We supply science centres with talking exhibits. Several now want a life-size humanoid robot that performs for an audience from one fixed spot.

1. **Volume and cost:** six a year. Works cost should stay below £25,000 each, with at most £5,000 for tooling in total.
2. **Size:** 1,750 mm tall within 50 mm, with human proportions. The stand must fit a 700 mm circle, and the complete figure may weigh 50 kg.
3. **Movement, at least:**
   - torso: turn 25° each way, bow and lean 12°
   - head: turn 40° each way, nod 15°, tilt 12°
   - arms: raise 80° forward and sideways, bend the elbow 85°, turn the forearm 75° each way
   - fingers: curl
4. **Speed:** arms 80°/s, head 100°/s.
5. **Load:** a 0.1 kg prop in each hand. The hands need not grip.
6. **Acting:** speech understood at 5 m, a moving mouth, eyes that change expression, and a view of its visitors.
7. **Supply:** our kiosk provides, at floor level, 24 V DC at 8.3 A (200 W), 30 l/min of air at 6 bar in a 6 mm hose, stop and reset wires, and a network cable.
8. **Stopping:** the stop button or a power failure must remove all drive. The torso must not fall; the arms may sink.
9. **Abuse:** a 100 N push at shoulder height must neither topple nor bend it. The floor may be drilled.
10. **Setting:** indoors, eight hours a day. A barrier stands 1.3 m from the stand's centre, and nothing may touch it. Visitors want to see the works.
11. **Service:** our technicians must be able to change a drive or a whole arm with hand tools.
12. **Maker:** a small machine-building firm with general machining, fabrication, electronics and assembly, and the usual subcontractors for moulding, casting, printing, sheet work, gears, springs and finishing.

The designer's answer:

**What the figure has to carry**

Human proportions put the shoulders 1,395 mm up and the fingertips about 800 mm from them. I allow 2.4 kg for an arm, an estimate to be weighed. Held level with its prop, it asks about 0.74 kg·m × 9.81 = 7.3 N m at the shoulder. Both arms forward, with the torso bowed 15°, ask about 24 N m at the waist.

The push gives 100 N × 1.355 m = 136 N m where the stand leaves its foot. These two cases size the pole and the waist.

**Standing still, moving above the hips**

| Choice | Taken | Rejected, and why |
|---|---|---|
| Support | Pole to the pelvis | Load-bearing legs: hips, knees and ankles would all have to lock against the push |
| Arm drive, except forearm turn | Air muscles | Gearmotors: at the elbow, the neck's 145 g unit and gears would give 2.2 N m before losses, against 2.0 needed. The waist's 424 g unit would add 0.424 × 9.81 × 0.33 = 1.4 N m at the shoulder; the elbow muscle weighs 101 g |
| Bow and lean | Ball screws with load brakes | Muscles: they vent at a stop, and the torso would fall |
| Face and feet | Printed nylon | Injection moulding: the tools would exceed the £5,000 at six sets a year |

The pole is solid 32 mm stainless. Push, overhang and the weight 45 mm ahead of it give about 136 + 24 + 44 × 9.81 × 0.045 = 179 N m. That stresses it to 179,000/3,217 = 56 MPa, and its 3.5 mm fillet weld, with a 2.5 mm throat, to about 89 MPa; 304 yields at about 200 MPa. The base is 6 mm steel, 610 mm across, with seven floor-screw holes.

The legs hang beside the pole. Friction joints hold their pose, so they need no drives. Each thigh also carries an air spring, fed through a small regulator. With straight legs and level feet, the soles clear the base by 8 mm.

**A waist that stays up without power**

The torso turns on a 20 mm spindle in two bearings 80 mm apart. Push and overhang together give 64 + 24 = 88 N m at its foot, or 88,000/785 = 112 MPa, so it is heat-treated alloy steel. A wave spring preloads the bearings.

The turn motor's pinion has a bearing beyond its teeth. At the peak of 14 N m, the teeth press with 14/(0.036 × cos 20°) = 414 N, too much for a gearhead bought for 200 N radial.

Above the column, a cross joint puts bow and lean on intersecting axes. Their screws push 55 and 44 mm from it.

**Torque, axis by axis**

A muscle's pull falls as it shortens, so I check the short end. In opposed pairs, 50 N stays on the slack muscle.

| Axis | Available, N m | Needed, N m |
|---|---|---|
| Bow | 700 N × 55 mm = 38.5 | 24 |
| Lean | 700 N × 44 mm = 30.8 | 15 |
| Torso turn | 2.8 × 72/18 = 11, before losses | inertia; to be tested |
| Head, three axes | 0.56 × 80/20 = 2.2, before losses | 0.8 |
| Shoulder forward | (530 − 50) N × 16 mm = 7.7 | 7.3 |
| Shoulder outward | 680 N × 16 mm − 2.0 spring = 8.9, before bush friction | 7.3 |
| Arm twist | (150 − 50) N × 15 mm = 1.5 | 0.9 with the arm out level; 1.7 if it is also swung back, so full twist is lost there |
| Elbow | 465 N × 16 mm − 2.0 spring = 5.4, before bush friction | 2.0 |
| Forearm turn | 0.5 | 0.4 |
| Wrist | 195 N × 6.3 mm − 81 N × 8.5 mm = 0.54 | 0.4 |
| Finger | (24 − 12) N × 5.2 mm = 0.06, before losses | 0.02 |

A larger shoulder drum would hold less at that end: with 18 mm, the longer stroke cuts the pull to about 410 N, or 7.4 N m before the slack muscle's share, against 8.5 N m. A smaller one would hold more there but bend the rope harder. I keep 16 mm.

**Ropes, springs and joints in the arm**

Opposed muscles in the chest swing the arm forward through 2 mm wire rope. The outward muscle lies inside the upper arm. Its rope runs up through the hollow twist shaft to a fixed knuckle, so twisting the arm hardly changes its length. Springs return the outward, elbow and wrist joints, which saves a second muscle at each.

The controller vents any large muscle that keeps pulling above 700 N, a quarter of the rope's 2.8 kN strength. Guards keep slack rope in its grooves.

One small air cylinder curls each finger, and an elastic cord opens it. The thumbs are fixed, because the hands only gesture.

**Making six a year**

| Pieces | Material | Process and what it asks |
|---|---|---|
| Chassis plates | aluminium 6061-T6 | laser cut; flat outlines, with fits and threads made afterwards |
| Yokes, forks, arm blocks, most finger pieces | aluminium 6061-T6 | milled; paired bearing seats reamed in line |
| Column, thighs | aluminium 6063-T6 | sawn from stock section |
| Pole, its ends, shins | stainless 304 | sawn or turned; pole welded |
| Base plate | steel S355 | laser cut, powder coated after welding |
| Pivot pins | stainless 303 | turned; does not short the encoder magnets |
| Loaded spindles | 42CrMo4 | turned from heat-treated bar |
| Gears | C45 | hobbed, induction hardened for daily running |
| Chest and pelvis covers | clear PETG | vacuum formed; 5° draft and open backs |
| Face, chin, feet, thumbs | PA12 | powder printed; 2.5 to 3 mm shells, solid thumbs |
| Fingertips, knee washers, encoder mounts | acetal | milled, turned, laser cut |
| Circuit boards | FR4 | etched and assembled |

The shoulder drums, knuckles and yokes are hard anodised against wear. The neck uses one motor and one gear pair three times.

**Air, current and signals**

Each muscle has a fill valve, a vent valve and a pressure sensor; each finger has one valve. The 36 valves sit on three manifolds on the back. Eighteen joints have absolute magnetic encoders, so the controller knows their angles at switch-on.

Drives and valves take 6.7 A; computer and sound take 1.6 A. Two relays in series cut the first group, and a dump valve then vents the air.

The supply climbs behind the pole in one conduit and passes the waist in a free loop. One loom arches over each shoulder. Two small screens make the eyes, a servo moves the jaw, and a camera sits above one eye.

**Building and servicing it**

The welded stand comes first, then waist, pelvis and legs, chest, neck and head, back plate, and covers. The arms are built on the bench and pinned on. The throat plate and chest cover close the front once the arm looms are plugged in.

To remove an arm, a technician takes off the chest cover and throat plate, unplugs its loom and hoses, unhooks the spring, frees the rope's nipple, takes off the encoder that covers the shoulder pin, loosens the pin's set screw and draws the pin.

**Check against the brief**

- **Cost:** not costed, nor is the tooling, chiefly the covers' forming moulds; both need quotes before release. Undriven legs, laser-cut plates, the repeated neck drive and printed face parts serve it.
- **Height:** met, 1,732 mm upright.
- **Stand:** met, 610 mm.
- **Mass:** to be tested on the scales; estimated at 44 kg.
- **Movement:** met in range. Torso 30° and 15°; head 45°, 20° and 15°; arms 90°, elbow 95°, forearm 85°; fingers curl. Holding an arm level forward is to be tested.
- **Speed:** head met, 80 rpm/4 = 120°/s. Arms to be tested, since they fill through 1 mm valve orifices; both at once missed, for want of air.
- **Props:** to be tested at the shoulder, where the margin is only 0.4 N m; if the weighed arm asks more than 7.7 N m, the chest muscles must be longer.
- **Acting:** mouth, eyes and camera met. Speech at 5 m, from 20 W and a 102 mm loudspeaker, is to be tested with the barrier's clear screen in place, since that muffles the voice.
- **Supply:** current not shown, as the sum takes the full 8.3 A. The motors' own limits would allow about 2 A more at a start, so the motor boards are to share one limit that holds drives and valves to 6.7 A, and 6.7 + 1.6 = 8.3 A. But 0.85 A × 24 V = 20.4 W leaves the 20 W amplifier little for losses: computer and sound must be measured, and the limit lowered to suit. The price is slower starts, which are still to be timed. Air to be tested for one arm, missed for both: a large chest muscle, 20 mm × 210 mm inside, takes at least 0.066 × 6 = 0.4 litres of free air per fill, so two ask 0.8 litres for 80° in 1 s, and the hose brings 30/60 = 0.5. An air receiver ahead of the dump valve, with a hand bleed, must supply the rest with little loss of pressure, and the show must leave pauses to refill it. Its volume, its place, its hoses and the length of the pauses have still to be worked out.
- **Stopping:** to be tested for torso and arms. The screw brakes are there to hold the torso; the arms sink. Missed at the legs: their air springs stay under pressure, so their feed must move behind the dump valve.
- **Push:** to be tested. Only floor screws keep it from toppling; their holes suit M6, but the anchors are still to be worked out. Pole and weld have margin, but with the arms out the waist screws see about 1,000 N, and the base plate needs a load test. The 700 N that the table counts on would fall 300 N short of that, so the screws' load brakes are specified to hold 1,500 N, half as much again as the push asks, because the masses are estimates; this may add weight.
- **Barrier:** met for the bare hand, with a reach of about 1.1 m; a prop may stand out less than 0.2 m. Keeping visitors' hands from the arms is missed until the buyer agrees to the screen described below.
- **Visible works:** met, through clear covers and open arms.
- **Daily duty:** to be tested, above all on ropes, muscles and motor brushes, to set when each must be changed.
- **Service:** to be tested; drives and arms come off by screws, nuts and driven pins.
- **Maker:** met; the processes listed above are the firm's own or its usual subcontractors'.

The weak spots are the forward shoulder and the turn drive. A push on one shoulder gives 100 N × 0.19 m = 19 N m, more than the turn drive's 14, so the torso can give way until it meets its stop. If the gearhead doesn't run back, it takes 19/4 = 4.8 N m against its rated 2.8: its maker must confirm that load before release, or a slipping clutch must be added. Open gears and ropes also make the barrier essential. As the hand passes 0.2 m from it, it must be a clear screen that no child or adult can reach over or through, its height worked out by ISO 13857.

The model that follows has neither the screen nor the receiver, and feeds the legs' air springs ahead of the dump valve. Next come, the first five before its release:

1. Settle the screen with the buyer.
2. Have the brakes' maker confirm the 1,500 N and the weight, and the turn gearhead's maker the 4.8 N m, or add the clutch.
3. Size the receiver and find room for it.
4. Move the air springs' feed behind the dump valve.
5. Get quotes for the works cost and the tooling.
6. Measure computer and sound, program the shared current limit and the show's pauses, and time the starts under that limit.

design.py (build123d, millimetres) builds the pieces and their assembly, and ends with product, the parts list, where each made piece names the folder of its shop programs. Part 1 of 5:

FILE: design.py
import functools
import math
from contextlib import contextmanager

from build123d import *

# Gears, tendons and joints run in the open, so the figure stands behind a barrier, with its base screwed to the floor.

X, Y, Z = Vector(1, 0, 0), Vector(0, 1, 0), Vector(0, 0, 1)
CUT = Mode.SUBTRACT
BOTH = (1, -1)
SIDES = {"left": 1, "right": -1}


def polar(radius, angle):
    return radius * math.cos(math.radians(angle)), radius * math.sin(math.radians(angle))


def circle_of(radius, count, start=0):
    return [polar(radius, start + 360 * k / count) for k in range(count)]


def mirrored(half):
    """The corners of a symmetric outline from those on one side."""
    return [*half, *((-c[0], *c[1:]) for c in reversed(half) if c[0])]


# Skeleton. The robot faces -y and its left is +x. Each link's sizes count from its own joint.
BASE_D, BASE_T, BASE_Y = 610, 6, -118
POLE_D, POLE_Y = 32, 45  # the cables run outside it
PELVIS_Z = 742  # top of the pelvis floor
TABLE_Z = 14  # underside of the turntable, over the pelvis floor
CROSS_Z = 352  # bow and lean axes, over the turntable
SHOULDER_X, SHOULDER_Y, SHOULDER_Z = 190, -25, 287
NECK_Z, NOD_Z = 311, 105
TENDON_R = 16  # the knuckle's drum; the arm's axis lies this far outside the shoulder pivot
UPPER_ARM, FOREARM, PALM, PHALANX = 330, 255, 108, 35
HIP_X, HIP_Z, THIGH, SHIN = 124, 101, 420, 325

# Ranges in degrees, from the upright stance with hanging arms.
RANGE = {"torso turn": (-30, 30), "torso bow": (-15, 15), "torso lean": (-15, 15),
         "head turn": (-45, 45), "head nod": (-20, 20), "head tilt": (-15, 15), "jaw": (0, 15),
         "shoulder forward": (-31, 90), "shoulder outward": (0, 90), "arm twist": (-62, 62), "elbow": (0, 95),
         "forearm turn": (-85, 85), "wrist": (-20, 70), "finger": (0, 60),
         "hip": (-5, 25), "knee": (-6.5, 30.5), "ankle": (-10, 10)}
OVERRUN = 2  # an axis meets its stop about this far past its range; one that a spring returns rests on a stop at the start of its range

POSE = {"torso turn": 0, "torso bow": 0, "torso lean": 0, "head turn": -27, "head nod": -2, "head tilt": -7, "jaw": 0,
        "shoulder forward": (0, 15), "shoulder outward": (0, 53), "arm twist": (36, 0), "elbow": (29, 12),
        "forearm turn": (56, 0), "wrist": (4, 49), "finger": (55, 6),
        "hip splay": (1, 4.5), "hip": (14, 12), "knee": (12, 12), "ankle": (1, -2)}
HAND_OFF_HIP = {"left shoulder forward": 30}

# Fasteners. Screws in tapped metal, and plain nuts, get medium threadlocker.
PITCH = {2: 0.4, 2.5: 0.45, 3: 0.5, 4: 0.7, 5: 0.8, 6: 1, 8: 1.25, 10: 1.5}
CLEAR = {2: 2.4, 2.5: 2.9, 3: 3.4, 4: 4.5, 5: 5.5, 6: 6.6, 8: 9, 10: 11}
SLIP, PLAY = 0.01, 0.06  # taken off a shaft in a bearing's ring, and off a spigot or a running pin
LEAD_IN, FLAT = 0.3, 0.8  # chamfer of a bore; depth of the notch in which a set screw holds and clocks a pin
END_PLAY, COLLAR, COLLAR_RISE = 0.1, 0.8, 2.5  # beside a bearing's inner ring; the collar that meets that ring, thick and larger than its pin
SEAT = {d: round(d - 0.01, 2) for d in (16, 24, 32)}  # M7 bores for pressed rings
BUSH_OVER, BUSH_SLIP = 0.03, 0.02  # a plain bush is sold that much larger than its H7 seat; taken off the f7 pin that runs in it
TIGHT = {d: round(d - 0.02, 2) for d in (3, 4, 5, 6, 8)}  # reamed holes that grip an m6 dowel

# Shells, face and feet.
CHEST_WALL, PELVIS_WALL, FORM_DRAFT = 2.5, 2.8, 5  # what forming leaves of 3 and 4 mm sheet
CHEST_EDGE, PELVIS_EDGE = -54, -46
CHEST_DOME = dict(rim=mirrored([(136, -110, 30), (136, 298, 24), (50, 340, 30)]), back=-50, front=-95, roll_x=52, roll_z=34)
CHEST_TRIM = mirrored([(0, 46, 62), (88, -38, 10), (150, -38), (150, 360), (58, 360), (54, 262, 40)])
CHEST_WINDOW = mirrored([(54, 111, 16), (54, 217, 16)])  # before the loudspeaker
CHEST_STUDS = [(x, z) for x in (-50, 50) for z in (70, 230)]
PELVIS_DOME = dict(rim=mirrored([(120, -24, 50), (166, 120, 90), (166, 300, 30)]), back=-4, front=-92, roll_x=112, roll_z=66)
PELVIS_TRIM = mirrored([(27, -12, 12), (44, 44, 40), (50, 76, 60), (86, 120, 40), (150, 130, 26), (157, 228, 8), (84, 198, 160)])
HOOP_Z, HOOP_R, HOOP_SCREW_X = 124, 83, 34
FOOT_ROWS = [(0, 44, -176, 48, 2.9), (11, 48, -182, 52, 2.9), (22, 48, -179, 53, 2.9), (33, 44, -156, 52, 3.1), (45, 38, -120, 49, 3.3),
             (58, 33, -90, 45, 3.3), (72, 30, -66, 40, 3), (86, 28, -47, 35, 2.6), (100, 27, -33, 31, 2.1)]
FOOT_WALL, ANKLE_Z, SOLE_PAD = 3, 84, 8
ARCH_Y, ARCH_L, ARCH_DEPTH, TOE_Y, TOE_SKEW = -28, 42, 0.36, -80, 0.35  # the hollow of the inner side, as a share of its width; the slant of the toes
FACE_ROWS = [(-28, 20, -70, -36, 2), (-21, 35, -79, -14, 2.1), (-10, 49, -83, 12, 2.2), (3, 60, -83, 34, 2.3, 1, 40),
             (18, 68, -83, 50, 2.3, 5, 40), (33, 73, -83, 61, 2.4, 3, 34), (48, 76, -83, 68, 2.4, 3, 24), (63, 77, -84, 74, 2.5, 19, 24),
             (78, 78, -83, 78, 2.6, 15, 18), (93, 78, -81, 80, 2.6, 10, 14), (108, 78, -80, 80, 2.6, 5, 12),
             (123, 78, -81, 80, 2.6, 2, 12), (138, 77, -81, 80, 2.6)]
FACE_WALL = 2.5
FACE_EDGE = [(-46, -40), (-42, -6, 30), (-30, 24, 30), (8, 50, 20), (8, 145), (100, 145), (100, -40)]  # the mask ends at this line
EAR_X, EAR_Z = 86, 98
EYE_X, EYE_Z, EYE_W, EYE_H = 39, 108, 56, 43
MOUTH_Z, CHIN_W = 20, 44
SKULL_Z, SKULL_T, SKULL_W, SKULL_HOLE, SKULL_HOLE_D = 70, 6, 138, (18, -38), 14
FACE_SCREWS = [(-26, SKULL_Z + SKULL_T / 2), (-12, SKULL_Z + SKULL_T / 2)]
HORN_SCREWS = [(5, 0), (-5, 0)]
JAW_X, JAW_PIVOT, JAW_SCREWS = -21, (-15, 54), [(-62, 8), (-62, -2)]

# Bought units
BEARINGS = {"688": (8, 16, 5, 0, 0), "6901": (12, 24, 6, 0, 0), "7901": (12, 24, 6, 0, 0), "6804": (20, 32, 7, 0, 0),  # bore, outside, width, flange, its thickness
            "F688": (8, 16, 5, 18, 1.1), "F6901": (12, 24, 6, 26.5, 1.5), "F6804": (20, 32, 7, 35, 1.5)}
FLANGE_ROOM = {kind: size[4] + END_PLAY for kind, size in BEARINGS.items()}
BUSH_D, BUSH_L, WAVE_H, WASHER_T = 12, 8, 2, 1.6
ELBOW_BUSH_D, ELBOW_BUSH_L, ELBOW_BUSH_RIM, ELBOW_BUSH_T = 10, 5.5, 15, 1
CIRCLIPS = {12: (11.5, 1), 20: (19, 1.2)}  # DIN 471: groove, thickness
MOTORS = {"Waist": dict(d=32, gearbox=43, can=60, shaft=8, reach=28, boss=20, circle=13, screw=3, plug="JST XH 2"),
          "Neck": dict(d=22, gearbox=24, can=46, shaft=4, reach=21, boss=12, circle=8.5, screw=2, plug="JST ZH 2"),
          "Forearm": dict(d=16, gearbox=20, can=26, shaft=3, reach=6, boss=0, circle=0, screw=0, plug="PicoBlade 2")}
SHAFT_COLLAR, KEY_W, KEY_L, KEY_AT = 3, 2, 16, 12  # on the waist motor's shaft, from the gearbox's face: its collar, and its key DIN 6885 A
# Air muscles: hose across and stretched length, stroke, end fittings across and long. The fixed end has a stud (thread, length) or an eye (pin, neck, width),
# the free end a rod with an eye, or a terminal (across, long) that sets its tendon's length. The pull falls to nothing at a quarter of the hose's length.
MUSCLES = {"Chest": dict(d=30, hose=210, stroke=34.5, end=35, fixed=55, free=32, stud=(10, 28), terminal=(7, 10)),
           "Shoulder": dict(d=26, hose=186, stroke=26, end=28, fixed=22, free=18, stud=(8, 8), terminal=(7, 10)),
           "Twist": dict(d=14, hose=192, stroke=33, end=18, fixed=20, free=14, stud=(8, 8), terminal=(7, 10)),
           "Elbow": dict(d=26, hose=198, stroke=35, end=28, fixed=20, free=16, eye=(5, 12, 7.8), rod=44),
           "Wrist": dict(d=14, hose=65, stroke=9.7, end=17, fixed=14, free=8, eye=(3, 4.5, 9.8), rod=16)}
CRIMP = 5
# The arms' tendons are 7 x 49 stainless wire rope, bought with terminals and nipples swaged on. The fingers' are knotted HMPE braid.
ROPE_D, FINE_ROPE_D, NIPPLE_D, BRAID = 2, 1.2, 5, "#c4c4c0 plastic"
ROPE_BED, ROPE_BORE = 2.2, 8  # the round groove of the thick rope; the bore that its nipple passes, with the rope beside it
# Return springs of the joints that have one muscle, with coned ends and swivel hooks: wire, outside, coils, free length between the pins,
# N/mm, initial tension, wire of the hooks, pin
RETURN_SPRINGS = {"Shoulder": dict(wire=3.2, d=33.5, coils=8, free=49, rate=4.8, initial=58, hook=2.8, pin=5),
                  "Elbow": dict(wire=2, d=11, coils=76, free=172, rate=2.9, initial=45, hook=2.5, pin=3),
                  "Wrist": dict(wire=1.4, d=9.5, coils=42, free=74, rate=1.75, initial=14, hook=1.8, pin=3)}
SCREW_DRIVES = {"Bow": 262, "Lean": 130}  # from the lower ball to the end of the tube
STROKES = {"Bow": 32, "Lean": 25}  # between the limit switches, which stop the torso at about 17 degrees of bow and of lean
DRIVE_D, DRIVE_NOSE, BALL_D, BALL_W = 26, 30, 12.7, 18
TOP_BALL_D, TOP_BALL_W, JOURNAL_D = 19, 14, 10  # the rod's ball has size 10 of ISO 12240-4, series K, and sits on a journal
JOURNAL_L, STUD_WASHER_T = TOP_BALL_W - 2 * END_PLAY, 3
MAGNET_D, MAGNET_T, MAGNET_PROUD = 6, 2.5, 2  # it stands proud of a steel spindle, which would short its field
BOARD_T, ENCODER_D, ENCODER_GAP, ENCODER_SCREWS = 1.6, 27, 3, [(10.5, 0), (-10.5, 0)]
ENCODER_SCREWS_WIDE = [(16, -11), (-16, -11)]

# Gears: module, teeth of wheel and pinion, face width
GEARS = {"Waist": (1, 72, 18, 10), "Neck": (0.8, 80, 20, 5)}
CENTRES = {kind: module * (wheel + pinion) / 2 for kind, (module, wheel, pinion, _) in GEARS.items()}
BACKLASH, PINION_HUB, PINION_SET = 0.08, 7, 3

# Stand and pelvis.
CABLE_HOLE, CABLE_HOLE_D = (-135, 62), 64
FLOOR_HOLES = [polar(r, a) for r in (200, 255) for a in (35, 145, 215, 325) if (r, a) != (200, 145)]
SOCKET_D, POLE_FOOT_H, POLE_LOW, POLE_HEAD_H, POLE_CAP = 44, 40, 4, 58, 18
POLE_RING_H, POLE_NECK_D = 20, 40
FLOOR_T, PELVIS_Y, PELVIS_T = 12, 72, 8
POLE_SCREWS, FLOOR_SCREWS, WHEEL_SCREWS = circle_of(14, 4, 45), [(21, -6), (-21, -6)], circle_of(24, 3, 30)
HOOP_T, HOOP_W = 8, 12
POLE_LENGTH = PELVIS_Z - FLOOR_T - POLE_CAP - POLE_LOW
TEE_AT, TEE_SCREWS = (-22, 44), [(0, 9), (0, -9)]

# Legs.
THIGH_W, THIGH_FRONT, THIGH_BACK, THIGH_T, LEG_END = 40, -17, 13, 3, 12
WEB_END, SHIN_MITRE, SHIN_TOP = -28, 60, 27  # the thigh's web stops the shin's face at straight, and its mitre at full bend
SHIN_W, SHIN_T, SHIN_R, SHIN_END = 25, 3, 5, -292  # welded tube, drilled with its seam to one side
SHIN_PLATE, SHIN_PLATE_T, SHIN_SCREWS = mirrored([(11, -52, 1), (11, -14, 1)]), 1.5, [(4.5, -19), (-4.5, -19)]
STRUT_TOP, STRUT_LOW, STRUT_SCREWS = (-35, 0), (-33, -305), [(10, -296), (10, -314)]
REGULATOR_Z, REGULATOR_SCREWS = -255, [(0, -20), (0, -29)]
HIP_SLOT = 22.5  # clears the corner of the thigh
THIGH_HOLES, THIGH_PLUG, THIGH_PLUG_D, THIGH_BAND, BAND_W = [(-8, -40), (7, -40)], (-1, -150), 16, -110, 4.8
ANKLE_SCREWS, PLUG_SCREW_Z = [(8, 7), (8, -7)], SHIN_END + 11
PLUG_L, PLUG_R, SEAM_D, SEAM_DEPTH = 22, 4, 10, 1  # the plug's corners clear the tube's, and a flute in each side its seam

# Waist
TABLE_T, HUB_TOP, HUB_PILOT, HUB_SCREWS = 8, 94, 36, circle_of(22.5, 6, 30)
HUB_SEAT, COLUMN_BORE, COLUMN_ANGLES = 80, 44.6, (45, 135, 225, 315)
COLUMN_D, COLUMN_WALL, COLUMN_LOW, COLUMN_TOP, COLUMN_SCREWS = 50, 3, 69, 318, (76, 307)
BOW_ARM, LEAN_ARM, BALL_Z = 55, 44, 22
WAIST_PLATE_T, WAIST_PLATE_Y, WAIST_SCREW_X = 8, -36, 17
CLEVIS_W, CLEVIS_L, CLEVIS_SCREWS = BALL_W + 16, 26, [(x, y) for x in (-13, 13) for y in (-8, 8)]
FORK_IN, FORK_T, BRACKET_IN, BRACKET_T, CROSS_H, PIN_SEAT = 18, 7, 34, 8, 28, 14
CROSS_X, CROSS_Y, PIN_HEAD = FORK_IN - 1, BRACKET_IN - FLANGE_ROOM["F6901"] - COLLAR, 1
FORK_RECESS_D, FORK_RECESS = 27, PIN_HEAD + BEARINGS["F6901"][4]
BOW_SET, LEAN_SET = 10, 25
PINION_GAP, PINION_COLLAR, FLOOR_NOTCH = 3.5, 1.5, 25.5  # over and under the waist pinion's teeth; the side of the pelvis floor that its bracket passes
PINION_END = PINION_GAP + GEARS["Waist"][3] + PINION_COLLAR
TABLE_END, PINION_FOOT, PINION_BRACKET_H, PINION_SCREWS = -72, 14, 22, [(-65, 6), (-65, -6)]

# Chest.
INNER_X, OUTER_X, PLATE_T, CHEST_LOW, CHEST_FRONT, CHEST_BACK = 53, 121, 6, -83, -72, 60
MUSCLE_X, MUSCLE_Y, DRUM_R, SHELF_T = 90, 20, 16, 8
BRACKET_FACE_SCREWS = [(24, -12), (-24, -12)]
BRACKET_SCREWS, SHELF_INNER, SHELF_OUTER = (-24, 18), (-62, -44, 43), (-55, 5)
SPACERS, SPACER_D, SPIGOT_D, SPIGOT_L = [(14, 290), (14, 250)], 12, 8, 5  # their spigots hold the two bearing seats in line
PLATE_TOP, RIB_Y, RIB_FOOT, RIB_HOLES = SHOULDER_Z + 23, -12, 6, [(79, 338), (110, 323)]
THROAT_Y, THROAT_T, THROAT_SCREW_X = SHOULDER_Y - 30, 3, 36
BAFFLE_T, BAFFLE_SCREWS, BAR_Z, BAR_SCREWS = 5, (86, 214), 45, (39, 51)
SPEAKER_Z, SPEAKER_CUT, SPEAKER_SCREWS = 164, 93, [(x, y) for x in (-40.75, 40.75) for y in (-40.75, 40.75)]  # 4 inch frame
GRILLE_PITCH, GRILLE_GAP, SHELL_STANDOFF = 16, 8, CHEST_FRONT - BAFFLE_T - CHEST_DOME["front"]
DECK_T, DECK_TOP, DECK_SCREWS = 6, NECK_Z - 8, (-48, 24)
BACK_HALF, BACK_LOW, RIB_Z = 100, -52, 142.5
BACK_T, BACK_SCREWS = 6, (-45, 110, 235, 301)
SHAFT_L, SHAFT_D, DRUM_PIN, SWING_STOP_R = SHOULDER_X - INNER_X, 26, 15, 26  # the drum's cross pin stands out, and swings between two stop pins

# Electrics on the back plate (x, z)
MOTION_AT, MOTION_SIZE = [(44, 70), (-44, 70)], (84, 80)
MOTION_BOARDS = {"left": "Neck board", "right": "Waist board"}  # one layout, with two sets of current limits; the neck's also has the jaw servo's regulator
POWER_AT, POWER_SIZE, FUSE_AT = (0, -13), (124, 52), (-36, -18)
VALVE_PITCH, VALVE_H, VALVE_FLANGE, VALVE_SCREW_Y, VALVE_STANDOFF = 10, 26, 4, 10, 35
VALVE_ROWS, VALVE_SIZE, VALVE_XS = (137, 199, 261), (120, 48), [VALVE_PITCH * (k - 5.5) for k in range(12)]
MANIFOLD_L, MANIFOLD_H, MANIFOLD_LOW, MANIFOLD_TOP, GALLERY_Y, GALLERY_H, OUTLET_H, PORT_D = 126, 25, -13, 20, 5.5, 13, 6, 1.8
MANIFOLD_STUDS, MANIFOLD_STUD_L = [(45, 16), (-45, 16)], 40  # the valve board's pillars are their nuts
SENSOR_Y, SENSOR_SCREW_X, SENSOR_TAP_Y = 16.3, 4.7, 11  # a pressure sensor stands over each muscle's outlet
MOTION_HOLES, POWER_HOLES = ([(i * (w / 2 - 4.5), j * (h / 2 - 4.5)) for i in BOTH for j in BOTH] for w, h in (MOTION_SIZE, POWER_SIZE))
VALVE_LOADS = [["shoulder back", "shoulder forward", "shoulder outward"], ["twist out", "twist in", "elbow"],
               ["wrist", "finger 1", "finger 2", "finger 3", "finger 4"]]  # each row from its ends inward, the same for both arms
INLET_PINS, COMPUTER_PINS = ["+24V_IN", "GND", "LOOP", "STOP", "RESET"], ["+24V_AUX", "GND", "BUS_A", "BUS_B"]
BUS_PINS, ENCODER_PINS = ["+24V", "GND", "BUS_A", "BUS_B"], ["+5V", "ANGLE", "GND"]
BRANCH = "+24V_BRANCH"  # behind a small fuse of its own
ARM_PINS = [net for k in range(1, 7) for net in ("+5V", f"ANGLE{k}", "GND")] + ["M1A", "M1B"]
SERVO_PINS = ["+5V_SERVO", "SERVO", "GND"]
TRUNK_PINS = [net for k in (7, 8, 9) for net in ("+5V", f"ANGLE{k}", "GND")] + SERVO_PINS + [f"M{k}{way}" for k in (4, 3, 2) for way in "AB"]
STANDOFF, WINDOW_Z = 6, 21.5
BOXES = {"Computer": ((0, 122), (100, 72, 28)), "Amplifier": ((-14, 205), (56, 36, 18)), "Dump valve": ((-82, -8), (22, 44, 26))}

# Where the looms are tied
POLE_TIES, THIGH_TIE, PELVIS_TIES, COLUMN_TIE, RIB_TIE, NECK_TIE, DECK_TIE = (400, 530), -130, [(24, 18), (24, HOOP_Z)], 160, 10, 36, (32, 284)
LOW_TIES, EDGE_TIE, TRUNK_TIES, LEAD_PASS, LEAD_PASS_D = (78, 30, -25), 125, [(83, 200), (83, 262), (94, 303)], (92, 228), 8
SHOULDER_LOOPS = {"left": [(180, 85, 338), (228, 55, 295)], "right": [(-170, -5, 362), (-212, -22, 335)]}  # where the arm looms arch
YOKE_TIE, ARM_TIES, FOREARM_TIE, WRIST_TIE, TIE_D = (17, 11), (-85, -165, -275), -68, -200, 4

# Shoulder and upper arm.
HUB_D, YOKE_IN, YOKE_OUT, YOKE_TOP, YOKE_LOW, TWIST_GROOVE, TWIST_SENSOR = 50, 15, 21, -22, -55, -51.5, -34
YOKE_SIDE, KNUCKLE_SET, KNUCKLE_SET_ANGLE = TENDON_R + 18, 10, 100
SPRING_Y, SHAFT_POST, YOKE_POST, POST_D, POST_HEAD = 39, 53, (-14, -31), 8, 3.5  # where the shoulder's return spring hooks on
YOKE_NOSE, BUFFER_X, BUFFER_H = [(-17, YOKE_LOW + 7), (-31, -29), (-31, YOKE_TOP)], -25, -YOKE_TOP - SHAFT_D / 2  # its buffer rests under the shaft when the arm hangs
TWIST_STOP_R, TWIST_STOP_D, LUG_ROOT, LUG_TOP = 34, 5, -3, -42  # two pins in the arm's head meet a lug under that nose
KNUCKLE_D, KEEPER_W, KEEPER_T, KEEPER_L, KEEPER_SCREW = 36, 9, 5, 22, 7.5  # the bar that shuts the nipple's pocket in the knuckle
GUARD_R, GUARD_LOW, GUARD_SCREWS = KNUCKLE_D / 2 + 0.5, -17, [(22.5, 1.5), (25, -11)]
ARM_TOP, ARM_BAR, ARM_IN, ARM_T, ARM_HALF, BRIDGE_Z = -56, 8, 20, 4, 17, -308
HEAD_SCREWS, BRIDGE_SCREWS = ([(y, z - ARM_BAR / 2) for y in (-5.5, 5.5)] for z in (ARM_TOP, BRIDGE_Z))
HEAD_DOWELS, BRIDGE_DOWELS = ([(y, z - ARM_BAR / 2) for y in (-12, 12)] for z in (ARM_TOP, BRIDGE_Z))
TWIST_SCREWS, TWIST_R, IDLER_Y, IDLER_R = circle_of(11.5, 4), 15, 28, 8.5
TWIST_RIM, TWIST_NIPPLE, KEEPER_GAP, KEEPER_H, IDLER_GUARD = 36, 16, 0.7, 6, IDLER_Y + 11.8
BICEPS_PIN, ELBOW_Y, ELBOW_CRANK = (-52, ARM_TOP - 4), -14, polar(23, 234)
RETURN_PULLEY, RETURN_CRANK, RETURN_LENGTH = (44, BRIDGE_Z - ARM_BAR / 2), polar(19, -35), 200  # the spring's length at a straight elbow
RETURN_PIN = (RETURN_PULLEY[0] + IDLER_R, ARM_TOP - ARM_BAR / 2)
DRUM_NIPPLE, KNUCKLE_NIPPLE = -30, 122  # where the tendons are anchored, in degrees
SLOT = 8  # takes a muscle's eye
RELIEF_Y, RELIEF_Z = 3, 6  # the step in the elbow block's slot that lets the return rope pass when the elbow is bent

# Forearm and hand.
FOREARM_W, FOREARM_TOP, FOREARM_END, FOREARM_MOTOR, FOREARM_SEAT = 22, -30, -136, -95, -106
FOREARM_SENSOR, FOREARM_SCREW, MOTOR_SET, LEAD_HOLE = -118.5, -36, -86, -45.5
LEAD_PLUG = (7.5, FOREARM_W / 2 + 2.5, -72)  # where the motor's leads are plugged into the loom
MOTOR_BORE, COUPLING_SET, ROOT_DOWEL, ROOT_STEP, TURN_STOP_R, TURN_STOP_ANGLE = 16.1, -3.3, -8, 3.5, 11.3, 45
STRIP_IN, STRIP_T, ROOT_SCREWS, ROOT_PINS = 12, 4, [(6, -144.5), (-6, -144.5)], [(7, -154), (-9.5, -154)]
WRIST_CRANK, SPRING_CRANK, WRIST_SLOT = polar(7, -45), polar(14, 163), 10
WRIST_STOP_R, WRIST_STOP_ANGLE, HORN_W = 16.5, -104, 5  # a pin through the wrist block swings between two horns of each strip
WRIST_HALF, PALM_SCREWS = STRIP_IN - FLANGE_ROOM["F688"] - COLLAR, [(6, -25), (-6, -25)]
FINGER_W, FINGER_R, TONGUE_W, CORD_R, PALM_T = 14, 7.5, 6, 4.5, 2.5
CORD_ARM, CURL_SHARES = 6.8, (1, 0.6, 0.5)  # the tendon's mean lever across a finger joint, and how far each joint curls
KNUCKLES = [(-30, 4, 6), (-10, 0, 2), (10, 0, -2), (30, 4, -6)]  # across, set back, fan
MOUNT_SCREWS, MOUNT_END, KNOT_Z, KNOT_D = (21, 31), 42, 12, 5.5
THUMB_TAB, THUMB_SCREWS = 8, [(-35, -44), (-36, -56)]

# Neck and skull.
UPRIGHT_IN, CHEEK_IN, NECK_T, NECK_BASE_T = 38, 24, 4, 6
NECK_GEAR_SCREWS, HOUSING_SCREWS, UPRIGHT_SCREWS = circle_of(18, 2), circle_of(17.5, 3, 30), [(5.5, 3), (-5.5, 3)]
UPRIGHT_DOWELS, NECK_STOP_R, NECK_STOP_ANGLE, REAR_CHEEK_W = [(12, 3), (-12, 3)], 27, 118, 34
STUB_ROOM = FLANGE_ROOM["F688"] + COLLAR
HOUSING_L, NECK_SPAN, GEAR_BOSS, GEAR_PIN, GEAR_L, STUB_L = 39.5, 35, 3, 12, 16, PIN_SEAT + STUB_ROOM + NECK_T
CHEEK_SCREWS, SKULL_SCREWS = [(9, 64), (-9, 64)], [(0, 10), (0, -10)]
SERVO_X, SERVO_EARS, SERVO_SCREWS = JAW_X - 14, (9, -25.5), (-26, 12.5)
EYE_PLATE_Y, EYE_PLATE_T, EYE_PLATE_SCREWS = -64, 3, [(18, SKULL_Z + 3), (-18, SKULL_Z + 3)]
MODULE_Z, MODULE_SCREWS, CAMERA_AT, CAMERA_SCREWS = 172, [(26, 0), (-26, 0)], (58, 158), [(0, 9), (0, -9)]


# ---------------------------------------------------------------- features

def aim(at, way=Z, across=None):
    """A place at a point, with its z along way."""
    way = Vector(way).normalized()
    across = Vector(across or (X if abs(way.X) < 0.9 else Y))
    return Plane(at, x_dir=across - way * across.dot(way), z_dir=way).location


def outline(corners):
    """A face from corners (u, v) or (u, v, radius)."""
    ends = []
    for before, corner, after in zip([corners[-1], *corners], corners, [*corners[1:], corners[0]]):
        tip = Vector(corner[:2])
        a, b = (Vector(before[:2]) - tip).normalized(), (Vector(after[:2]) - tip).normalized()
        radius, half = corner[2] if len(corner) > 2 else 0, math.radians(a.get_angle(b)) / 2
        leg = radius / math.tan(half)
        ends.append([tip + a * leg, tip + (a + b).normalized() * (radius / math.sin(half) - radius), tip + b * leg] if radius else [tip])
    edges = []
    for this, following in zip(ends, [*ends[1:], ends[0]]):
        edges += [Edge.make_three_point_arc(*this)] if len(this) == 3 else []
        edges += [Edge.make_line(this[-1], following[0])] if (this[-1] - following[0]).length > 1e-6 else []
    face = Face(Wire(edges))
    return face if face.normal_at().Z > 0 else -face


def prism(corners, axis, low, high, mode=Mode.ADD):
    """An outline extruded along "x" (corners y, z), "y" (x, z) or "z" (x, y)."""
    plane = {"x": Plane.YZ.offset(low), "y": Plane.XZ.offset(-high), "z": Plane.XY.offset(low)}[axis]
    extrude(plane * outline(corners), amount=high - low, dir=plane.z_dir, mode=mode)


def block(xs, ys, zs, mode=Mode.ADD):
    """A box between limits; a single number is a size about the middle."""
    spans = [sorted(s) if isinstance(s, tuple) else (-s / 2, s / 2) for s in (xs, ys, zs)]
    with Locations(tuple(s[0] for s in spans)):
        Box(*(s[1] - s[0] for s in spans), align=Align.MIN, mode=mode)


def rod(d, points, way, length, mode=Mode.ADD):
    with Locations(*(aim(p, way) for p in points)):
        Cylinder(d / 2, length, align=(Align.CENTER, Align.CENTER, Align.MIN), mode=mode)


def bore(d, points, way, depth):
    rod(d, points, way, depth, CUT)


def turned(profile, points=((0, 0, 0),), way=Z, mode=Mode.ADD):
    """A profile of (diameter, height) revolved at each point."""
    for point in points:
        section = aim(point, way) * (Plane.XZ * outline([(d / 2, *rest) for d, *rest in profile]))
        revolve(section, Axis(point, way), mode=mode)


def led_in(d, at, way, depth, edge=LEAD_IN):
    """A through bore with a lead-in chamfer at each end."""
    mouth = d + 2 * edge
    turned([(0, 0), (mouth, 0), (d, edge), (d, depth - edge), (mouth, depth), (0, depth)], [at], way, CUT)


def lead_in(d, points, way):
    """A chamfer at the mouth of a bore."""
    turned([(0, 0), (d + 2 * LEAD_IN, 0), (d, LEAD_IN), (0, LEAD_IN)], points, way, CUT)


def notch(d, screw, z):
    """The flat for a set screw, on the +x side of a pin."""
    block((d / 2 - FLAT, d), d, (z - screw / 2 - 0.3, z + screw / 2 + 0.3), CUT)


def beside(radius, angle, offset):
    """A point that lies offset to the left of a ray."""
    return tuple(Vector(polar(radius, angle)) + Vector(polar(offset, angle + 90)))[:2]


def drilled(d, points, way, depth):
    """Blind holes that end in the drill's point."""
    turned([(0, 0), (d, 0), (d, depth), (0, depth + 0.3 * d)], points, way, CUT)


def tapped(size, points, way, depth):
    """Blind tapped holes, drilled three pitches deeper than the thread."""
    core, deep = size - PITCH[size], depth + 3 * PITCH[size]
    turned([(0, 0), (size, 0), (size, depth), (core, depth), (core, deep), (0, deep + 0.3 * core)], points, way, CUT)


def countersunk(size, points, way, depth):
    """Through holes for ISO 10642 heads."""
    head, d = 2.24 * size, CLEAR[size]
    turned([(0, 0), (head, 0), (d, (head - d) / 2), (d, depth), (0, depth)], points, way, CUT)


def hexagon(across, low, high, mode=Mode.ADD):
    prism(circle_of(across / math.sqrt(3), 6), "z", low, high, mode)


def on_x(x, spots):
    return [(x, y, z) for y, z in spots]


def on_y(y, spots):
    return [(x, y, z) for x, z in spots]


def on_z(z, spots=((0, 0),)):
    return [(x, y, z) for x, y in spots]


def toothed(module, teeth, low, high):
    """Cuts involute teeth of 20 degrees into a blank; one tooth points along +x."""
    pitch_r = module * teeth / 2
    base_r, root_r, tip_r = pitch_r * math.cos(math.radians(20)), pitch_r - 1.25 * module, pitch_r + 1.25 * module
    involute = lambda r: math.degrees(math.tan(a := math.acos(min(base_r / r, 1))) - a)
    half = lambda r: 90 / teeth - math.degrees(BACKLASH / 2 / pitch_r) + involute(pitch_r) - involute(r)
    radii, gaps = (max(base_r, root_r), pitch_r, tip_r), []
    for k in range(teeth):
        near = [Vector(*polar(r, 360 * k / teeth + half(r)), low) for r in (root_r, *radii)]
        far = [Vector(*polar(r, 360 * (k + 1) / teeth - half(r)), low) for r in (root_r, *radii)]
        lines = [(near[3], far[3]), (far[1], far[0]), (far[0], near[0]), (near[0], near[1])]
        flanks = [Edge.make_three_point_arc(*flank[1:]) for flank in (near, far)]
        gaps.append(Face(Wire(flanks + [Edge.make_line(a, b) for a, b in lines if (a - b).length > 1e-6])))
    extrude(gaps, amount=high - low, dir=Z, mode=CUT)


def sculpted(rows, wall=0, warp=Vector):
    """A smooth solid through level sections (z, half width, front y, back y, fullness[, height and width of a ridge in front]).
    With wall: the room inside it, open at the top. warp moves each point."""
    sections = []
    for k, (z, half, front, back, fullness, *ridge) in enumerate(rows):
        low, high = rows[max(k - 1, 0)], rows[min(k + 1, len(rows) - 1)]
        side, fore, aft = (wall * math.hypot(1, (high[i] - low[i]) / (high[0] - low[0])) for i in (1, 2, 3))
        half, front, back = half - side, front + fore, back - aft
        z += wall if k == 0 else bool(wall) if k == len(rows) - 1 else 0
        points = []
        for step in range(40):
            t = math.tau * step / 40
            t -= 0.55 * math.sin(t)
            reach = (abs(math.sin(t)) ** fullness + abs(math.cos(t)) ** fullness) ** (-1 / fullness)
            x, y = half * reach * math.sin(t), (front + back) / 2 - (back - front) / 2 * reach * math.cos(t)
            rise = ridge[0] * math.exp(-(2 * x / ridge[1]) ** 2) if ridge and not wall and math.cos(t) > 0 else 0
            points.append(warp(x, y - rise, z))
        sections.append(Wire([Edge.make_spline(points[20:] + points[:20], periodic=True, parameters=list(range(41)))]))
    return Solid.make_loft(sections)


def dome(rim, back, front, roll_x, roll_z, wall=0):
    """A cushion that rises toward -y from the outline rim at y = back to a flat at y = front. With wall: its outside."""
    face = outline(rim)
    size, middle = face.bounding_box().size / 2, face.bounding_box().center()
    spots = [face.outer_wire().position_at(k / 72) - middle for k in range(72)]
    normals = [face.outer_wire().tangent_at(k / 72).cross(Z) for k in range(72)]
    sections = []
    for angle in range(0, 91, 15):
        outward, rise = polar(1, angle)
        wide, high = (1 - (roll * (1 - outward) + FORM_DRAFT * rise) / half for roll, half in ((roll_x, size.X), (roll_z, size.Y)))
        flat = [Vector(p.X * wide, middle.Y + p.Y * high) + n * math.copysign(wall * outward, n.dot(p)) for p, n in zip(spots, normals)]
        points = [Vector(p.X, back - (back - front + wall) * rise, p.Y) for p in flat]
        sections.append(Wire([Edge.make_spline(points, periodic=True, parameters=list(range(73)))]))
    return Solid.make_loft(sections)


# ---------------------------------------------------------------- shells, face and feet

def make_chest_shell():
    with BuildPart() as shell:
        add(dome(**CHEST_DOME, wall=CHEST_WALL))
        block(400, (CHEST_EDGE, 0), 900, CUT)
        add(dome(**CHEST_DOME), mode=CUT)
        prism(CHEST_TRIM, "y", -120, 0, Mode.INTERSECT)
        prism(CHEST_WINDOW, "y", -120, 0, CUT)
        bore(CLEAR[4], on_y(-110, CHEST_STUDS), Y, 20)
    return shell.part


def make_pelvis_shell():
    with BuildPart() as shell:
        add(dome(**PELVIS_DOME, wall=PELVIS_WALL))
        prism(PELVIS_TRIM, "y", -120, PELVIS_EDGE, Mode.INTERSECT)
        add(dome(**PELVIS_DOME), mode=CUT)
        bore(CLEAR[4], [(s * HOOP_SCREW_X, -110, HOOP_Z) for s in BOTH], Y, 30)
    return shell.part


def make_foot(s):
    def last(x, y, z):
        """Hollows the arch and draws the big toe forward, on the side toward the other foot."""
        hollow = ARCH_DEPTH * math.exp(-((y - ARCH_Y) / ARCH_L) ** 2) * (1 - (z / FOOT_ROWS[-1][0]) ** 2)
        toes = max((y - TOE_Y) / (FOOT_ROWS[1][2] - TOE_Y), 0) ** 2
        return Vector(x * (1 - hollow * (1 if s * x < 0 else 0.4)), y + TOE_SKEW * toes * s * x, z)

    with BuildPart() as foot:
        add(sculpted(FOOT_ROWS, warp=last))
        add(sculpted(FOOT_ROWS, FOOT_WALL, last), mode=CUT)
        block(30, 40, (1, SOLE_PAD))  # pad for the ankle post
        countersunk(4, on_z(0, ANKLE_SCREWS), Z, SOLE_PAD)
    return foot.part


def make_left_foot():
    return make_foot(SIDES["left"])


def make_right_foot():
    return make_foot(SIDES["right"])


@functools.cache
def head_skin(wall=0):
    return sculpted(FACE_ROWS, wall)


def chin_outline(gap):
    return mirrored([(CHIN_W / 2 + gap, -50), (CHIN_W / 2 + gap, MOUTH_Z + 2 * gap, 3)])


def make_face():
    with BuildPart() as room:
        add(head_skin(FACE_WALL))
        for s in BOTH:  # pads that meet the skull deck
            block((s * SKULL_W / 2, s * 90), (-32, -6), (SKULL_Z - 4, SKULL_Z + SKULL_T + 4), CUT)
    with BuildPart() as face:
        add(head_skin())
        for s in BOTH:
            with BuildSketch(Plane.XZ.offset(-5)):
                with Locations((s * EAR_X, EAR_Z)):
                    Ellipse(18, 31, rotation=-s * 14)
            extrude(amount=8)
            with BuildSketch(Plane.XZ.offset(-1)):
                with Locations((s * (EAR_X + 4), EAR_Z + 2)):
                    Ellipse(9, 22, rotation=-s * 14)
            extrude(amount=4, mode=CUT)
        add(room.part, mode=CUT)
        prism(FACE_EDGE, "x", -120, 120, CUT)
        prism(chin_outline(1), "y", -110, 0, CUT)
        for s in BOTH:
            inner, low, high = s * (EYE_X - EYE_W / 2 - 1), EYE_Z - EYE_H / 2 - 1, EYE_Z + EYE_H / 2 + 1
            prism([(inner, low, 2), (s * 90, low), (s * 90, high), (inner, high, 2)], "y", -110, -42, CUT)
            bore(CLEAR[3], on_x(s * 90, FACE_SCREWS), -s * X, 30)
            bore(6.5, on_x(s * (SKULL_W / 2 + 3), FACE_SCREWS), s * X, 12)
    return face.part


def make_chin():
    with BuildPart() as room:
        add(head_skin(FACE_WALL))
        block((JAW_X + 3, JAW_X + 13), (-90, -57), (-7, 13), CUT)  # lug for the jaw lever
    with BuildPart() as chin:
        add(head_skin())
        add(room.part, mode=CUT)
        prism(chin_outline(0), "y", -110, -52, Mode.INTERSECT)
        bore(2.3, on_x(JAW_X + 3, JAW_SCREWS), X, 10)
    return chin.part


# ---------------------------------------------------------------- stand, pelvis and legs

def make_base_plate():
    with BuildPart() as base:
        rod(BASE_D, on_z(0), Z, BASE_T)
        bore(38.5, [(0, POLE_Y - BASE_Y, 0)], Z, BASE_T)
        bore(CABLE_HOLE_D, [(CABLE_HOLE[0], CABLE_HOLE[1] - BASE_Y, 0)], Z, BASE_T)
        bore(CLEAR[6], on_z(0, FLOOR_HOLES), Z, BASE_T)
    return base.part


def radial(d, radius, z, angles, depth):
    for angle in angles:
        bore(d, [(*polar(radius, angle), z)], (*polar(-1, angle), 0), depth)


def make_pole_foot():
    seat = POLE_D + 0.2
    with BuildPart() as foot:
        turned([(0, 0.5), (37, 0.5), (38, 1), (38, BASE_T), (SOCKET_D, BASE_T), (SOCKET_D, POLE_RING_H), (POLE_NECK_D, POLE_RING_H + 6),
                (POLE_NECK_D, POLE_FOOT_H), (seat + 1, POLE_FOOT_H), (seat, POLE_FOOT_H - 0.5), (seat, POLE_LOW), (0, POLE_LOW)])
        bore(20, on_z(0), Z, POLE_LOW)  # drain
    return foot.part


def make_pole():
    with BuildPart() as pole:
        rod(POLE_D, on_z(0), Z, POLE_LENGTH)
    return pole.part


def make_pole_head():
    seat = POLE_D + 0.2
    with BuildPart() as head:
        turned([(16, 0), (SOCKET_D, 0), (SOCKET_D, 1 - POLE_HEAD_H), (SOCKET_D - 2, -POLE_HEAD_H), (seat + 1, -POLE_HEAD_H),
                (seat, 0.5 - POLE_HEAD_H), (seat, -POLE_CAP), (16, -POLE_CAP)])
        tapped(6, on_z(0, POLE_SCREWS), -Z, 11)
    return head.part


def make_pelvis_floor():
    with BuildPart() as floor:
        prism([(30, -36, 24), (30, PELVIS_Y), (-30, PELVIS_Y), (-30, 40, 4), (-FLOOR_NOTCH, 31, 10), (-FLOOR_NOTCH, -36, 22)], "z", -FLOOR_T, 0)
        led_in(20, (0, 0, 0), -Z, FLOOR_T)
        bore(CLEAR[5], on_z(0, WHEEL_SCREWS), -Z, FLOOR_T)
        countersunk(6, [(x, POLE_Y + y, 0) for x, y in POLE_SCREWS], -Z, FLOOR_T)
        tapped(6, on_y(PELVIS_Y, FLOOR_SCREWS), -Y, 14)
        led_in(TIGHT[8], (0, POLE_Y, 0), -Z, FLOOR_T)  # stop pin of the torso's turn
    return floor.part


def make_pelvis_plate():
    with BuildPart() as plate:
        prism(mirrored([(34, -16, 5), (44, 56, 40), (98, HIP_Z - 15, 30), (HIP_X + 17, HIP_Z - 15, 10), (HIP_X + 17, HIP_Z + 15, 10), (100, HOOP_Z + 10, 10)]),
              "y", 0, PELVIS_T)
        prism(mirrored([(24, 76, 8), (64, 114, 6)]), "y", 0, PELVIS_T, CUT)
        bore(CLEAR[6], on_y(0, FLOOR_SCREWS), Y, PELVIS_T)
        bore(CLEAR[8], [(s * HIP_X, 0, HIP_Z) for s in BOTH], Y, PELVIS_T)
        bore(CLEAR[4], [(s * (HOOP_R + HOOP_W / 2), 0, HOOP_Z) for s in BOTH], Y, PELVIS_T)
        bore(3, [(TEE_AT[0] + x, 0, TEE_AT[1] + z) for x, z in TEE_SCREWS], Y, PELVIS_T)
        bore(TIE_D, [(x + 7 * s, 0, z) for x, z in PELVIS_TIES for s in BOTH], Y, PELVIS_T)
    return plate.part


def make_pelvis_hoop():
    outer, front = HOOP_R + HOOP_W, PELVIS_DOME["front"]
    with BuildPart() as hoop:
        prism(mirrored([(outer, front, 54), (outer, PELVIS_Y), (HOOP_R, PELVIS_Y), (HOOP_R, -HOOP_R, HOOP_R - 1)]), "z", -HOOP_T / 2, HOOP_T / 2)
        tapped(4, [(s * (HOOP_R + HOOP_W / 2), PELVIS_Y, 0) for s in BOTH], -Y, 10)
        tapped(4, [(s * HOOP_SCREW_X, front, 0) for s in BOTH], Y, 8)
    return hoop.part


def make_hip_block():
    lug, back = THIGH_W / 2 - THIGH_T, PELVIS_Y - POLE_Y
    with BuildPart() as hip:
        prism([(lug, back), (-54, back, 3), (-54, -13, 8), (-28, -13, 3), (-28, HIP_SLOT, 4.5), (-lug, HIP_SLOT, 4.5), (-lug, -13, 2), (SLOT / 2, -13, 4.5),
               (SLOT / 2, -44, 2), (lug, -44, 2)], "z", -13, 13)
        bore(8.1, [(lug, 0, 0)], -X, 2 * lug)
        bore(14, [(-54, 0, 0)], X, 27)  # lets the hip bolt in
        tapped(8, [(0, back, 0)], -Y, 14)
        bore(5, on_x(lug, [STRUT_TOP]), -X, lug)
    return hip.part


def make_thigh():
    inner = THIGH_W - 2 * THIGH_T
    with BuildPart() as thigh:
        block(THIGH_W, (THIGH_FRONT, THIGH_BACK), (-THIGH - LEG_END, LEG_END))
        block(inner, (THIGH_FRONT + THIGH_T, THIGH_BACK), (-THIGH - LEG_END, LEG_END), CUT)
        prism(mirrored([(inner / 2, WEB_END, 5.5), (inner / 2, 2 * LEG_END)]), "y", THIGH_FRONT, 0, CUT)
        bore(8.1, on_x(-THIGH_W / 2, [(0, 0), (0, -THIGH)]), X, THIGH_W)
        bore(CLEAR[4], on_y(THIGH_FRONT, STRUT_SCREWS), Y, THIGH_T)
        bore(3, [(-THIGH_W / 2, y, REGULATOR_Z + z) for y, z in REGULATOR_SCREWS], X, THIGH_W)
        bore(5, on_x(-THIGH_W / 2, THIGH_HOLES), X, THIGH_W)
        bore(THIGH_PLUG_D, on_x(-THIGH_W / 2, [THIGH_PLUG]), X, THIGH_W)
    return thigh.part


def make_strut_foot():
    y, z = STRUT_LOW
    with BuildPart() as foot:
        prism([(THIGH_FRONT, -15), (THIGH_FRONT, 15), (y - 8, 13, 9), (y - 8, -13, 9)], "x", SLOT / 2, SLOT / 2 + 12)
        bore(5, [(0, y, 0)], X, 20)
        tapped(4, [(x, THIGH_FRONT, height - z) for x, height in STRUT_SCREWS], -Y, 9)
    return foot.part


def make_knee_washer():
    thick = (THIGH_W - SHIN_W) / 2 - THIGH_T
    with BuildPart() as washer:
        turned([(8.2, 0), (22, 0), (22, thick), (8.2, thick)])
    return washer.part


def make_shin():
    half = SHIN_W / 2
    rise = half * math.tan(math.radians(SHIN_MITRE))
    with BuildPart() as shin:
        prism([(-half, SHIN_END), (half, SHIN_END), (half, SHIN_TOP + rise), (-half, SHIN_TOP - rise)], "x", -half, half)
        fillet(shin.edges().filter_by(Axis.Z), SHIN_R)
        prism(mirrored([(half - SHIN_T, s * (half - SHIN_T), SHIN_R - SHIN_T) for s in (-1, 1)]), "z", SHIN_END, SHIN_TOP + rise, CUT)
        bore(3, on_y(-half, SHIN_SCREWS), Y, SHIN_T)
        bore(8.1, [(-SHIN_W / 2, 0, 0)], X, SHIN_W)
        bore(CLEAR[5], [(0, SHIN_W / 2, PLUG_SCREW_Z)], -Y, SHIN_T)
    return shin.part


def make_shin_plate():
    with BuildPart() as plate:
        prism(SHIN_PLATE, "y", -SHIN_PLATE_T, 0)
        bore(CLEAR[3], on_y(0, SHIN_SCREWS), -Y, SHIN_PLATE_T)
    return plate.part


def make_ankle_plug():
    back, low = SHIN_W / 2 - SHIN_T, SHIN_END + SHIN
    side = 2 * back - 0.4  # play for the raw tube; the screw draws the plug to the back wall
    with BuildPart() as plug:
        prism(mirrored([(side / 2, back - side, PLUG_R), (side / 2, back, PLUG_R)]), "z", low, low + PLUG_L)
        bore(SEAM_D, on_z(low, circle_of((side + SEAM_D) / 2 - SEAM_DEPTH, 2)), Z, PLUG_L)
        prism([(back - side, -9, 9), (back, -9, 9), (back, low), (back - side, low)], "x", -SLOT / 2, SLOT / 2)
        bore(6.3, [(-SLOT / 2, 0, 0)], X, SLOT)
        tapped(5, [(0, back, PLUG_SCREW_Z + SHIN)], -Y, 11)
    return plug.part


def make_ankle_post():
    low = SOLE_PAD - ANKLE_Z
    with BuildPart() as post:
        prism(mirrored([(14, low), (11, SHIN_END + SHIN - 1.5)]), "x", SLOT / 2, SLOT / 2 + 8)  # its top corners stop against the plug
        bore(6, [(0, 0, 0)], X, 14)
        tapped(4, on_z(low, ANKLE_SCREWS), Z, 10)
    return post.part


# ---------------------------------------------------------------- waist

def magnet_seat(z, way, proud=0):
    """The end of a turned profile with the pocket for an encoder magnet whose face lies at z."""
    return [(MAGNET_D + 0.1, z + way * proud), (MAGNET_D + 0.1, z + way * MAGNET_T), (0, z + way * MAGNET_T)]


def clip_groove(shaft, z):
    """DIN 471 groove in a rising profile."""
    root, thick = CIRCLIPS[shaft]
    return [(shaft - SLIP, z), (root, z), (root, z + thick + 0.1), (shaft - SLIP, z + thick + 0.1)]


def make_waist_gear():
    module, teeth, _, width = GEARS["Waist"]
    with BuildPart() as gear:
        turned([(20, 0), (module * (teeth + 2), 0), (module * (teeth + 2), width), (21, width), (20, width - 0.5)])
        bore(5, on_z(0, WHEEL_SCREWS), Z, width)
        toothed(module, teeth, 0, width)
    return gear.part


def make_waist_pinion():
    """Keyed on the motor's shaft, between that shaft's collar and the outer bearing."""
    (module, _, teeth, width), shaft = GEARS["Waist"], MOTORS["Waist"]["shaft"]
    tip, hub, nose = module * (teeth + 2), module * (teeth - 3), shaft + COLLAR_RISE
    low, top = SHAFT_COLLAR - TABLE_T - PINION_GAP, width + PINION_COLLAR - END_PLAY
    with BuildPart() as pinion:
        turned([(shaft, low + 0.3), (shaft + 0.6, low), (hub - 1, low), (hub, low + 0.5), (hub, 0), (tip, 0), (tip, width), (nose + 1, width), (nose + 1, top), (shaft, top)])
        block((0, shaft / 2 + KEY_W / 2), KEY_W, (low, top), CUT)  # keyway DIN 6885
        toothed(module, teeth, 0, width)
    return pinion.part

def make_pinion_bracket():
    """Hangs under the turntable, and carries the end of the waist motor's shaft"""
    x, half, seat = -CENTRES["Waist"], 11, -PINION_END - BEARINGS["F688"][4]
    with BuildPart() as bracket:
        prism([(TABLE_END, -half, 3), (x + half, -half, half - 0.1), (x + half, half, half - 0.1), (TABLE_END, half, 3)], "z", -PINION_BRACKET_H, 0)
        block((TABLE_END + PINION_FOOT, 0), 4 * half, (seat, 0), CUT)
        bore(SEAT[16], [(x, 0, seat)], -Z, PINION_BRACKET_H)  # bearing F688
        lead_in(SEAT[16], [(x, 0, seat)], -Z)
        bore(CLEAR[5], on_z(0, PINION_SCREWS), -Z, PINION_BRACKET_H)
    return bracket.part


def make_turn_spindle():
    d, seat, low = 20 - SLIP, GEARS["Waist"][3] - TABLE_Z, 1 - TABLE_Z - FLOOR_T
    with BuildPart() as spindle:
        turned([(0, low), (19, low), (d, low + 0.5), (d, seat), (30, seat), (30, -1), (23.5, -1), (23.5, 0), (d, 0),
                *clip_groove(20, HUB_SEAT + 7 + WAVE_H - 0.1), (d, HUB_TOP - MAGNET_PROUD - 0.5), (19, HUB_TOP - MAGNET_PROUD), *magnet_seat(HUB_TOP, -1, MAGNET_PROUD)])
        tapped(8, on_z(low), Z, 16)
    return spindle.part


def make_turn_hub():
    spigot = COLUMN_BORE - 0.1
    with BuildPart() as hub:  # seats for bearings 6804
        turned([(32.6, 0), (HUB_PILOT - 1, 0), (HUB_PILOT - 0.2, 0.4), (HUB_PILOT - 0.2, TABLE_T), (54, TABLE_T), (54, COLUMN_LOW), (spigot, COLUMN_LOW),
                (spigot, HUB_TOP - 1), (spigot - 2, HUB_TOP), (33, HUB_TOP), (SEAT[32], HUB_TOP - 0.5), (SEAT[32], HUB_SEAT), (28, HUB_SEAT), (28, 7),
                (SEAT[32], 7), (SEAT[32], 0.3)])
        tapped(4, on_z(TABLE_T, HUB_SCREWS), Z, 10)
        radial(5, spigot / 2, COLUMN_SCREWS[0], COLUMN_ANGLES, 10)
    return hub.part


def make_hub_cap():
    with BuildPart() as cap:
        turned([(13, 1), (24, 1), (24, -3), (31.4, -3), (SEAT[32] + 0.08, -2.6), (SEAT[32] + 0.08, 0), (38, 0), (38, ENCODER_GAP), (13, ENCODER_GAP)])
        bore(2, on_z(ENCODER_GAP, ENCODER_SCREWS), -Z, ENCODER_GAP)
    return cap.part


def motor_holes(kind, place, depth):
    """Pilot and screw holes for a gearmotor's face, up the z of place."""
    motor = MOTORS[kind]
    with Locations(place):
        bore(motor["boss"] + 0.1, on_z(0), Z, depth)
        bore(CLEAR[motor["screw"]], on_z(0, circle_of(motor["circle"], 4, 45)), Z, depth)


def clevis_places():
    return {"Bow": Pos(0, -BOW_ARM, 0), "Lean": Pos(LEAN_ARM, 0, 0) * Rot(0, 0, 90)}


def table_screws():
    """Where the clevises and the waist plate are screwed on from below."""
    clevises = [(place * Pos(x, y, 0)).position for place in clevis_places().values() for x, y in CLEVIS_SCREWS]
    return clevises + [Vector(s * WAIST_SCREW_X, WAIST_PLATE_Y, 0) for s in BOTH]


def make_turntable():
    front, side, stop = -BOW_ARM - CLEVIS_L / 2 - 2, LEAN_ARM + CLEVIS_L / 2 + 2, 90 - RANGE["torso turn"][1] - OVERRUN
    horns = mirrored([(*beside(POLE_Y + 8, stop, -4), 3), (*beside(POLE_Y - 7, stop, -4), 3)])  # they meet the stop pin
    with BuildPart() as table:
        prism([(22, front, 6), (26, -26, 8), (side, -19, 4), (side, 19, 4), *horns, (TABLE_END, 14, 6), (TABLE_END, -14, 6), (-26, -26, 8), (-22, front, 6)], "z", 0, TABLE_T)
        bore(5, on_z(0, PINION_SCREWS), Z, TABLE_T)
        bore(HUB_PILOT, on_z(0), Z, TABLE_T)
        bore(CLEAR[4], on_z(0, HUB_SCREWS) + table_screws(), Z, TABLE_T)
        motor_holes("Waist", Pos(-CENTRES["Waist"], 0, 0), TABLE_T)
    return table.part


def make_waist_plate():
    half = WAIST_PLATE_T / 2
    with BuildPart() as plate:
        prism(mirrored([(24, TABLE_T), (30, 50, 40), (66, 100, 30), (66, 180, 14), (34, 180, 10), (34, 120, 33)]), "y", -half, half)
        tapped(4, [(s * WAIST_SCREW_X, 0, TABLE_T) for s in BOTH], Z, 9.5)
        bore(10, [(s * 52, half, z) for s in BOTH for z in (120, 158)], -Y, WAIST_PLATE_T)
    return plate.part


def make_drive_clevis():
    """Holds the lower ball of a screw drive in double shear, straight over its own screws."""
    with BuildPart() as clevis:
        prism(mirrored([(CLEVIS_L / 2, TABLE_T), (CLEVIS_L / 2, BALL_Z + 9, 8)]), "x", -CLEVIS_W / 2, CLEVIS_W / 2)
        block(BALL_W + PLAY, 2 * CLEVIS_L, (TABLE_T + 3, 2 * BALL_Z), CUT)
        led_in(6.1, (-CLEVIS_W / 2, 0, BALL_Z), X, CLEVIS_W)
        tapped(4, on_z(TABLE_T, CLEVIS_SCREWS), Z, 9.5)
    return clevis.part


def make_column():
    with BuildPart() as column:
        rod(COLUMN_D, on_z(0), Z, COLUMN_TOP - COLUMN_LOW)
        bore(COLUMN_D - 2 * COLUMN_WALL, on_z(0), Z, COLUMN_TOP - COLUMN_LOW)
        bore(COLUMN_BORE, on_z(0), Z, 26)
        bore(COLUMN_BORE, on_z(COLUMN_TOP - COLUMN_LOW), -Z, 26)
        for z in COLUMN_SCREWS:
            radial(CLEAR[5], COLUMN_D / 2, z - COLUMN_LOW, COLUMN_ANGLES, 6)
        radial(16, COLUMN_D / 2, HUB_TOP + 8 - COLUMN_LOW, [90], 10)  # for the encoder's lead
        radial(TIE_D, COLUMN_D / 2, COLUMN_TIE - COLUMN_LOW, [75, 105], 6)
    return column.part


def make_waist_fork():
    low, out, spigot = COLUMN_TOP - CROSS_Z, FORK_IN + FORK_T, COLUMN_BORE - 0.1
    with BuildPart() as fork:
        prism(mirrored([(25, low), (25, low + 8), (16, 18, 15)]), "x", -out, out)
        block(2 * FORK_IN, 60, (low + 8, 30), CUT)
        rod(spigot, on_z(low), -Z, 20)
        led_in(SEAT[24], (FORK_RECESS - out, 0, 0), X, 2 * (out - FORK_RECESS))  # bearings F6901, pressed in from outside
        for s in BOTH:
            bore(FORK_RECESS_D, [(s * out, 0, 0)], -s * X, FORK_RECESS)
        bore(2, on_x(-out, ENCODER_SCREWS_WIDE), X, FORK_T)
        for angle in COLUMN_ANGLES:
            tapped(5, [(*polar(spigot / 2, angle), COLUMN_SCREWS[1] - CROSS_Z)], (*polar(-1, angle), 0), 9)
    return fork.part


def make_waist_cross():
    with BuildPart() as cross:
        prism(mirrored([(CROSS_X, -CROSS_Y, 6), (CROSS_X, CROSS_Y, 6)]), "z", -CROSS_H / 2, CROSS_H / 2)
        led_in(12, (-CROSS_X, 0, 0), X, 2 * CROSS_X)
        led_in(12, (0, -CROSS_Y, 0), Y, 2 * CROSS_Y)
        bore(5, on_z(CROSS_H / 2, circle_of(BOW_SET, 2) + circle_of(LEAN_SET, 2, 90)), -Z, CROSS_H / 2)
    return cross.part


def collar(d, z):
    """In a rising profile: the collar, with its top at z, that keeps a pin between its block and its bearing."""
    return [(d - SLIP, z - COLLAR), (d + COLLAR_RISE, z - COLLAR), (d + COLLAR_RISE, z), (d - SLIP, z)]


def make_pivot(d, length, screw, notches, journal=0, slip=SLIP):
    """A pin that runs down from a magnet's pocket at z = 0, with notches for its set screw, and a collar under its journal."""
    with BuildPart() as pin:
        turned([(0, -length), (d - 1, -length), (d - slip, 0.5 - length), *(collar(d, -journal) if journal else ()), (d - slip, -0.3), (d - 0.6, 0), *magnet_seat(0, -1)])
        for z in notches:
            notch(d, screw, z)
    return pin.part


def make_bow_pin():
    out, head = FORK_IN + FORK_T, 12 + COLLAR_RISE
    length = out - CROSS_X + PIN_SEAT
    with BuildPart() as pin:
        turned([(0, -length), (11, -length), (12 - SLIP, 0.5 - length), (12 - SLIP, -PIN_HEAD), (head, -PIN_HEAD), (head, 0), *magnet_seat(0, -1)])
        notch(12, 5, BOW_SET - out)
    return pin.part


def make_lean_pin():
    out = BRACKET_IN + BRACKET_T
    return make_pivot(12, out - CROSS_Y + PIN_SEAT, 5, [LEAN_SET - out], out - CROSS_Y - COLLAR)


def journal():
    """The end of a rising profile: from z = 0, the seat of a drive's top ball. A washer clamps the ball against the shoulder."""
    d = JOURNAL_D - SLIP
    return [(d, 0), (d, JOURNAL_L - 0.5), (d - 1, JOURNAL_L), (0, JOURNAL_L)]
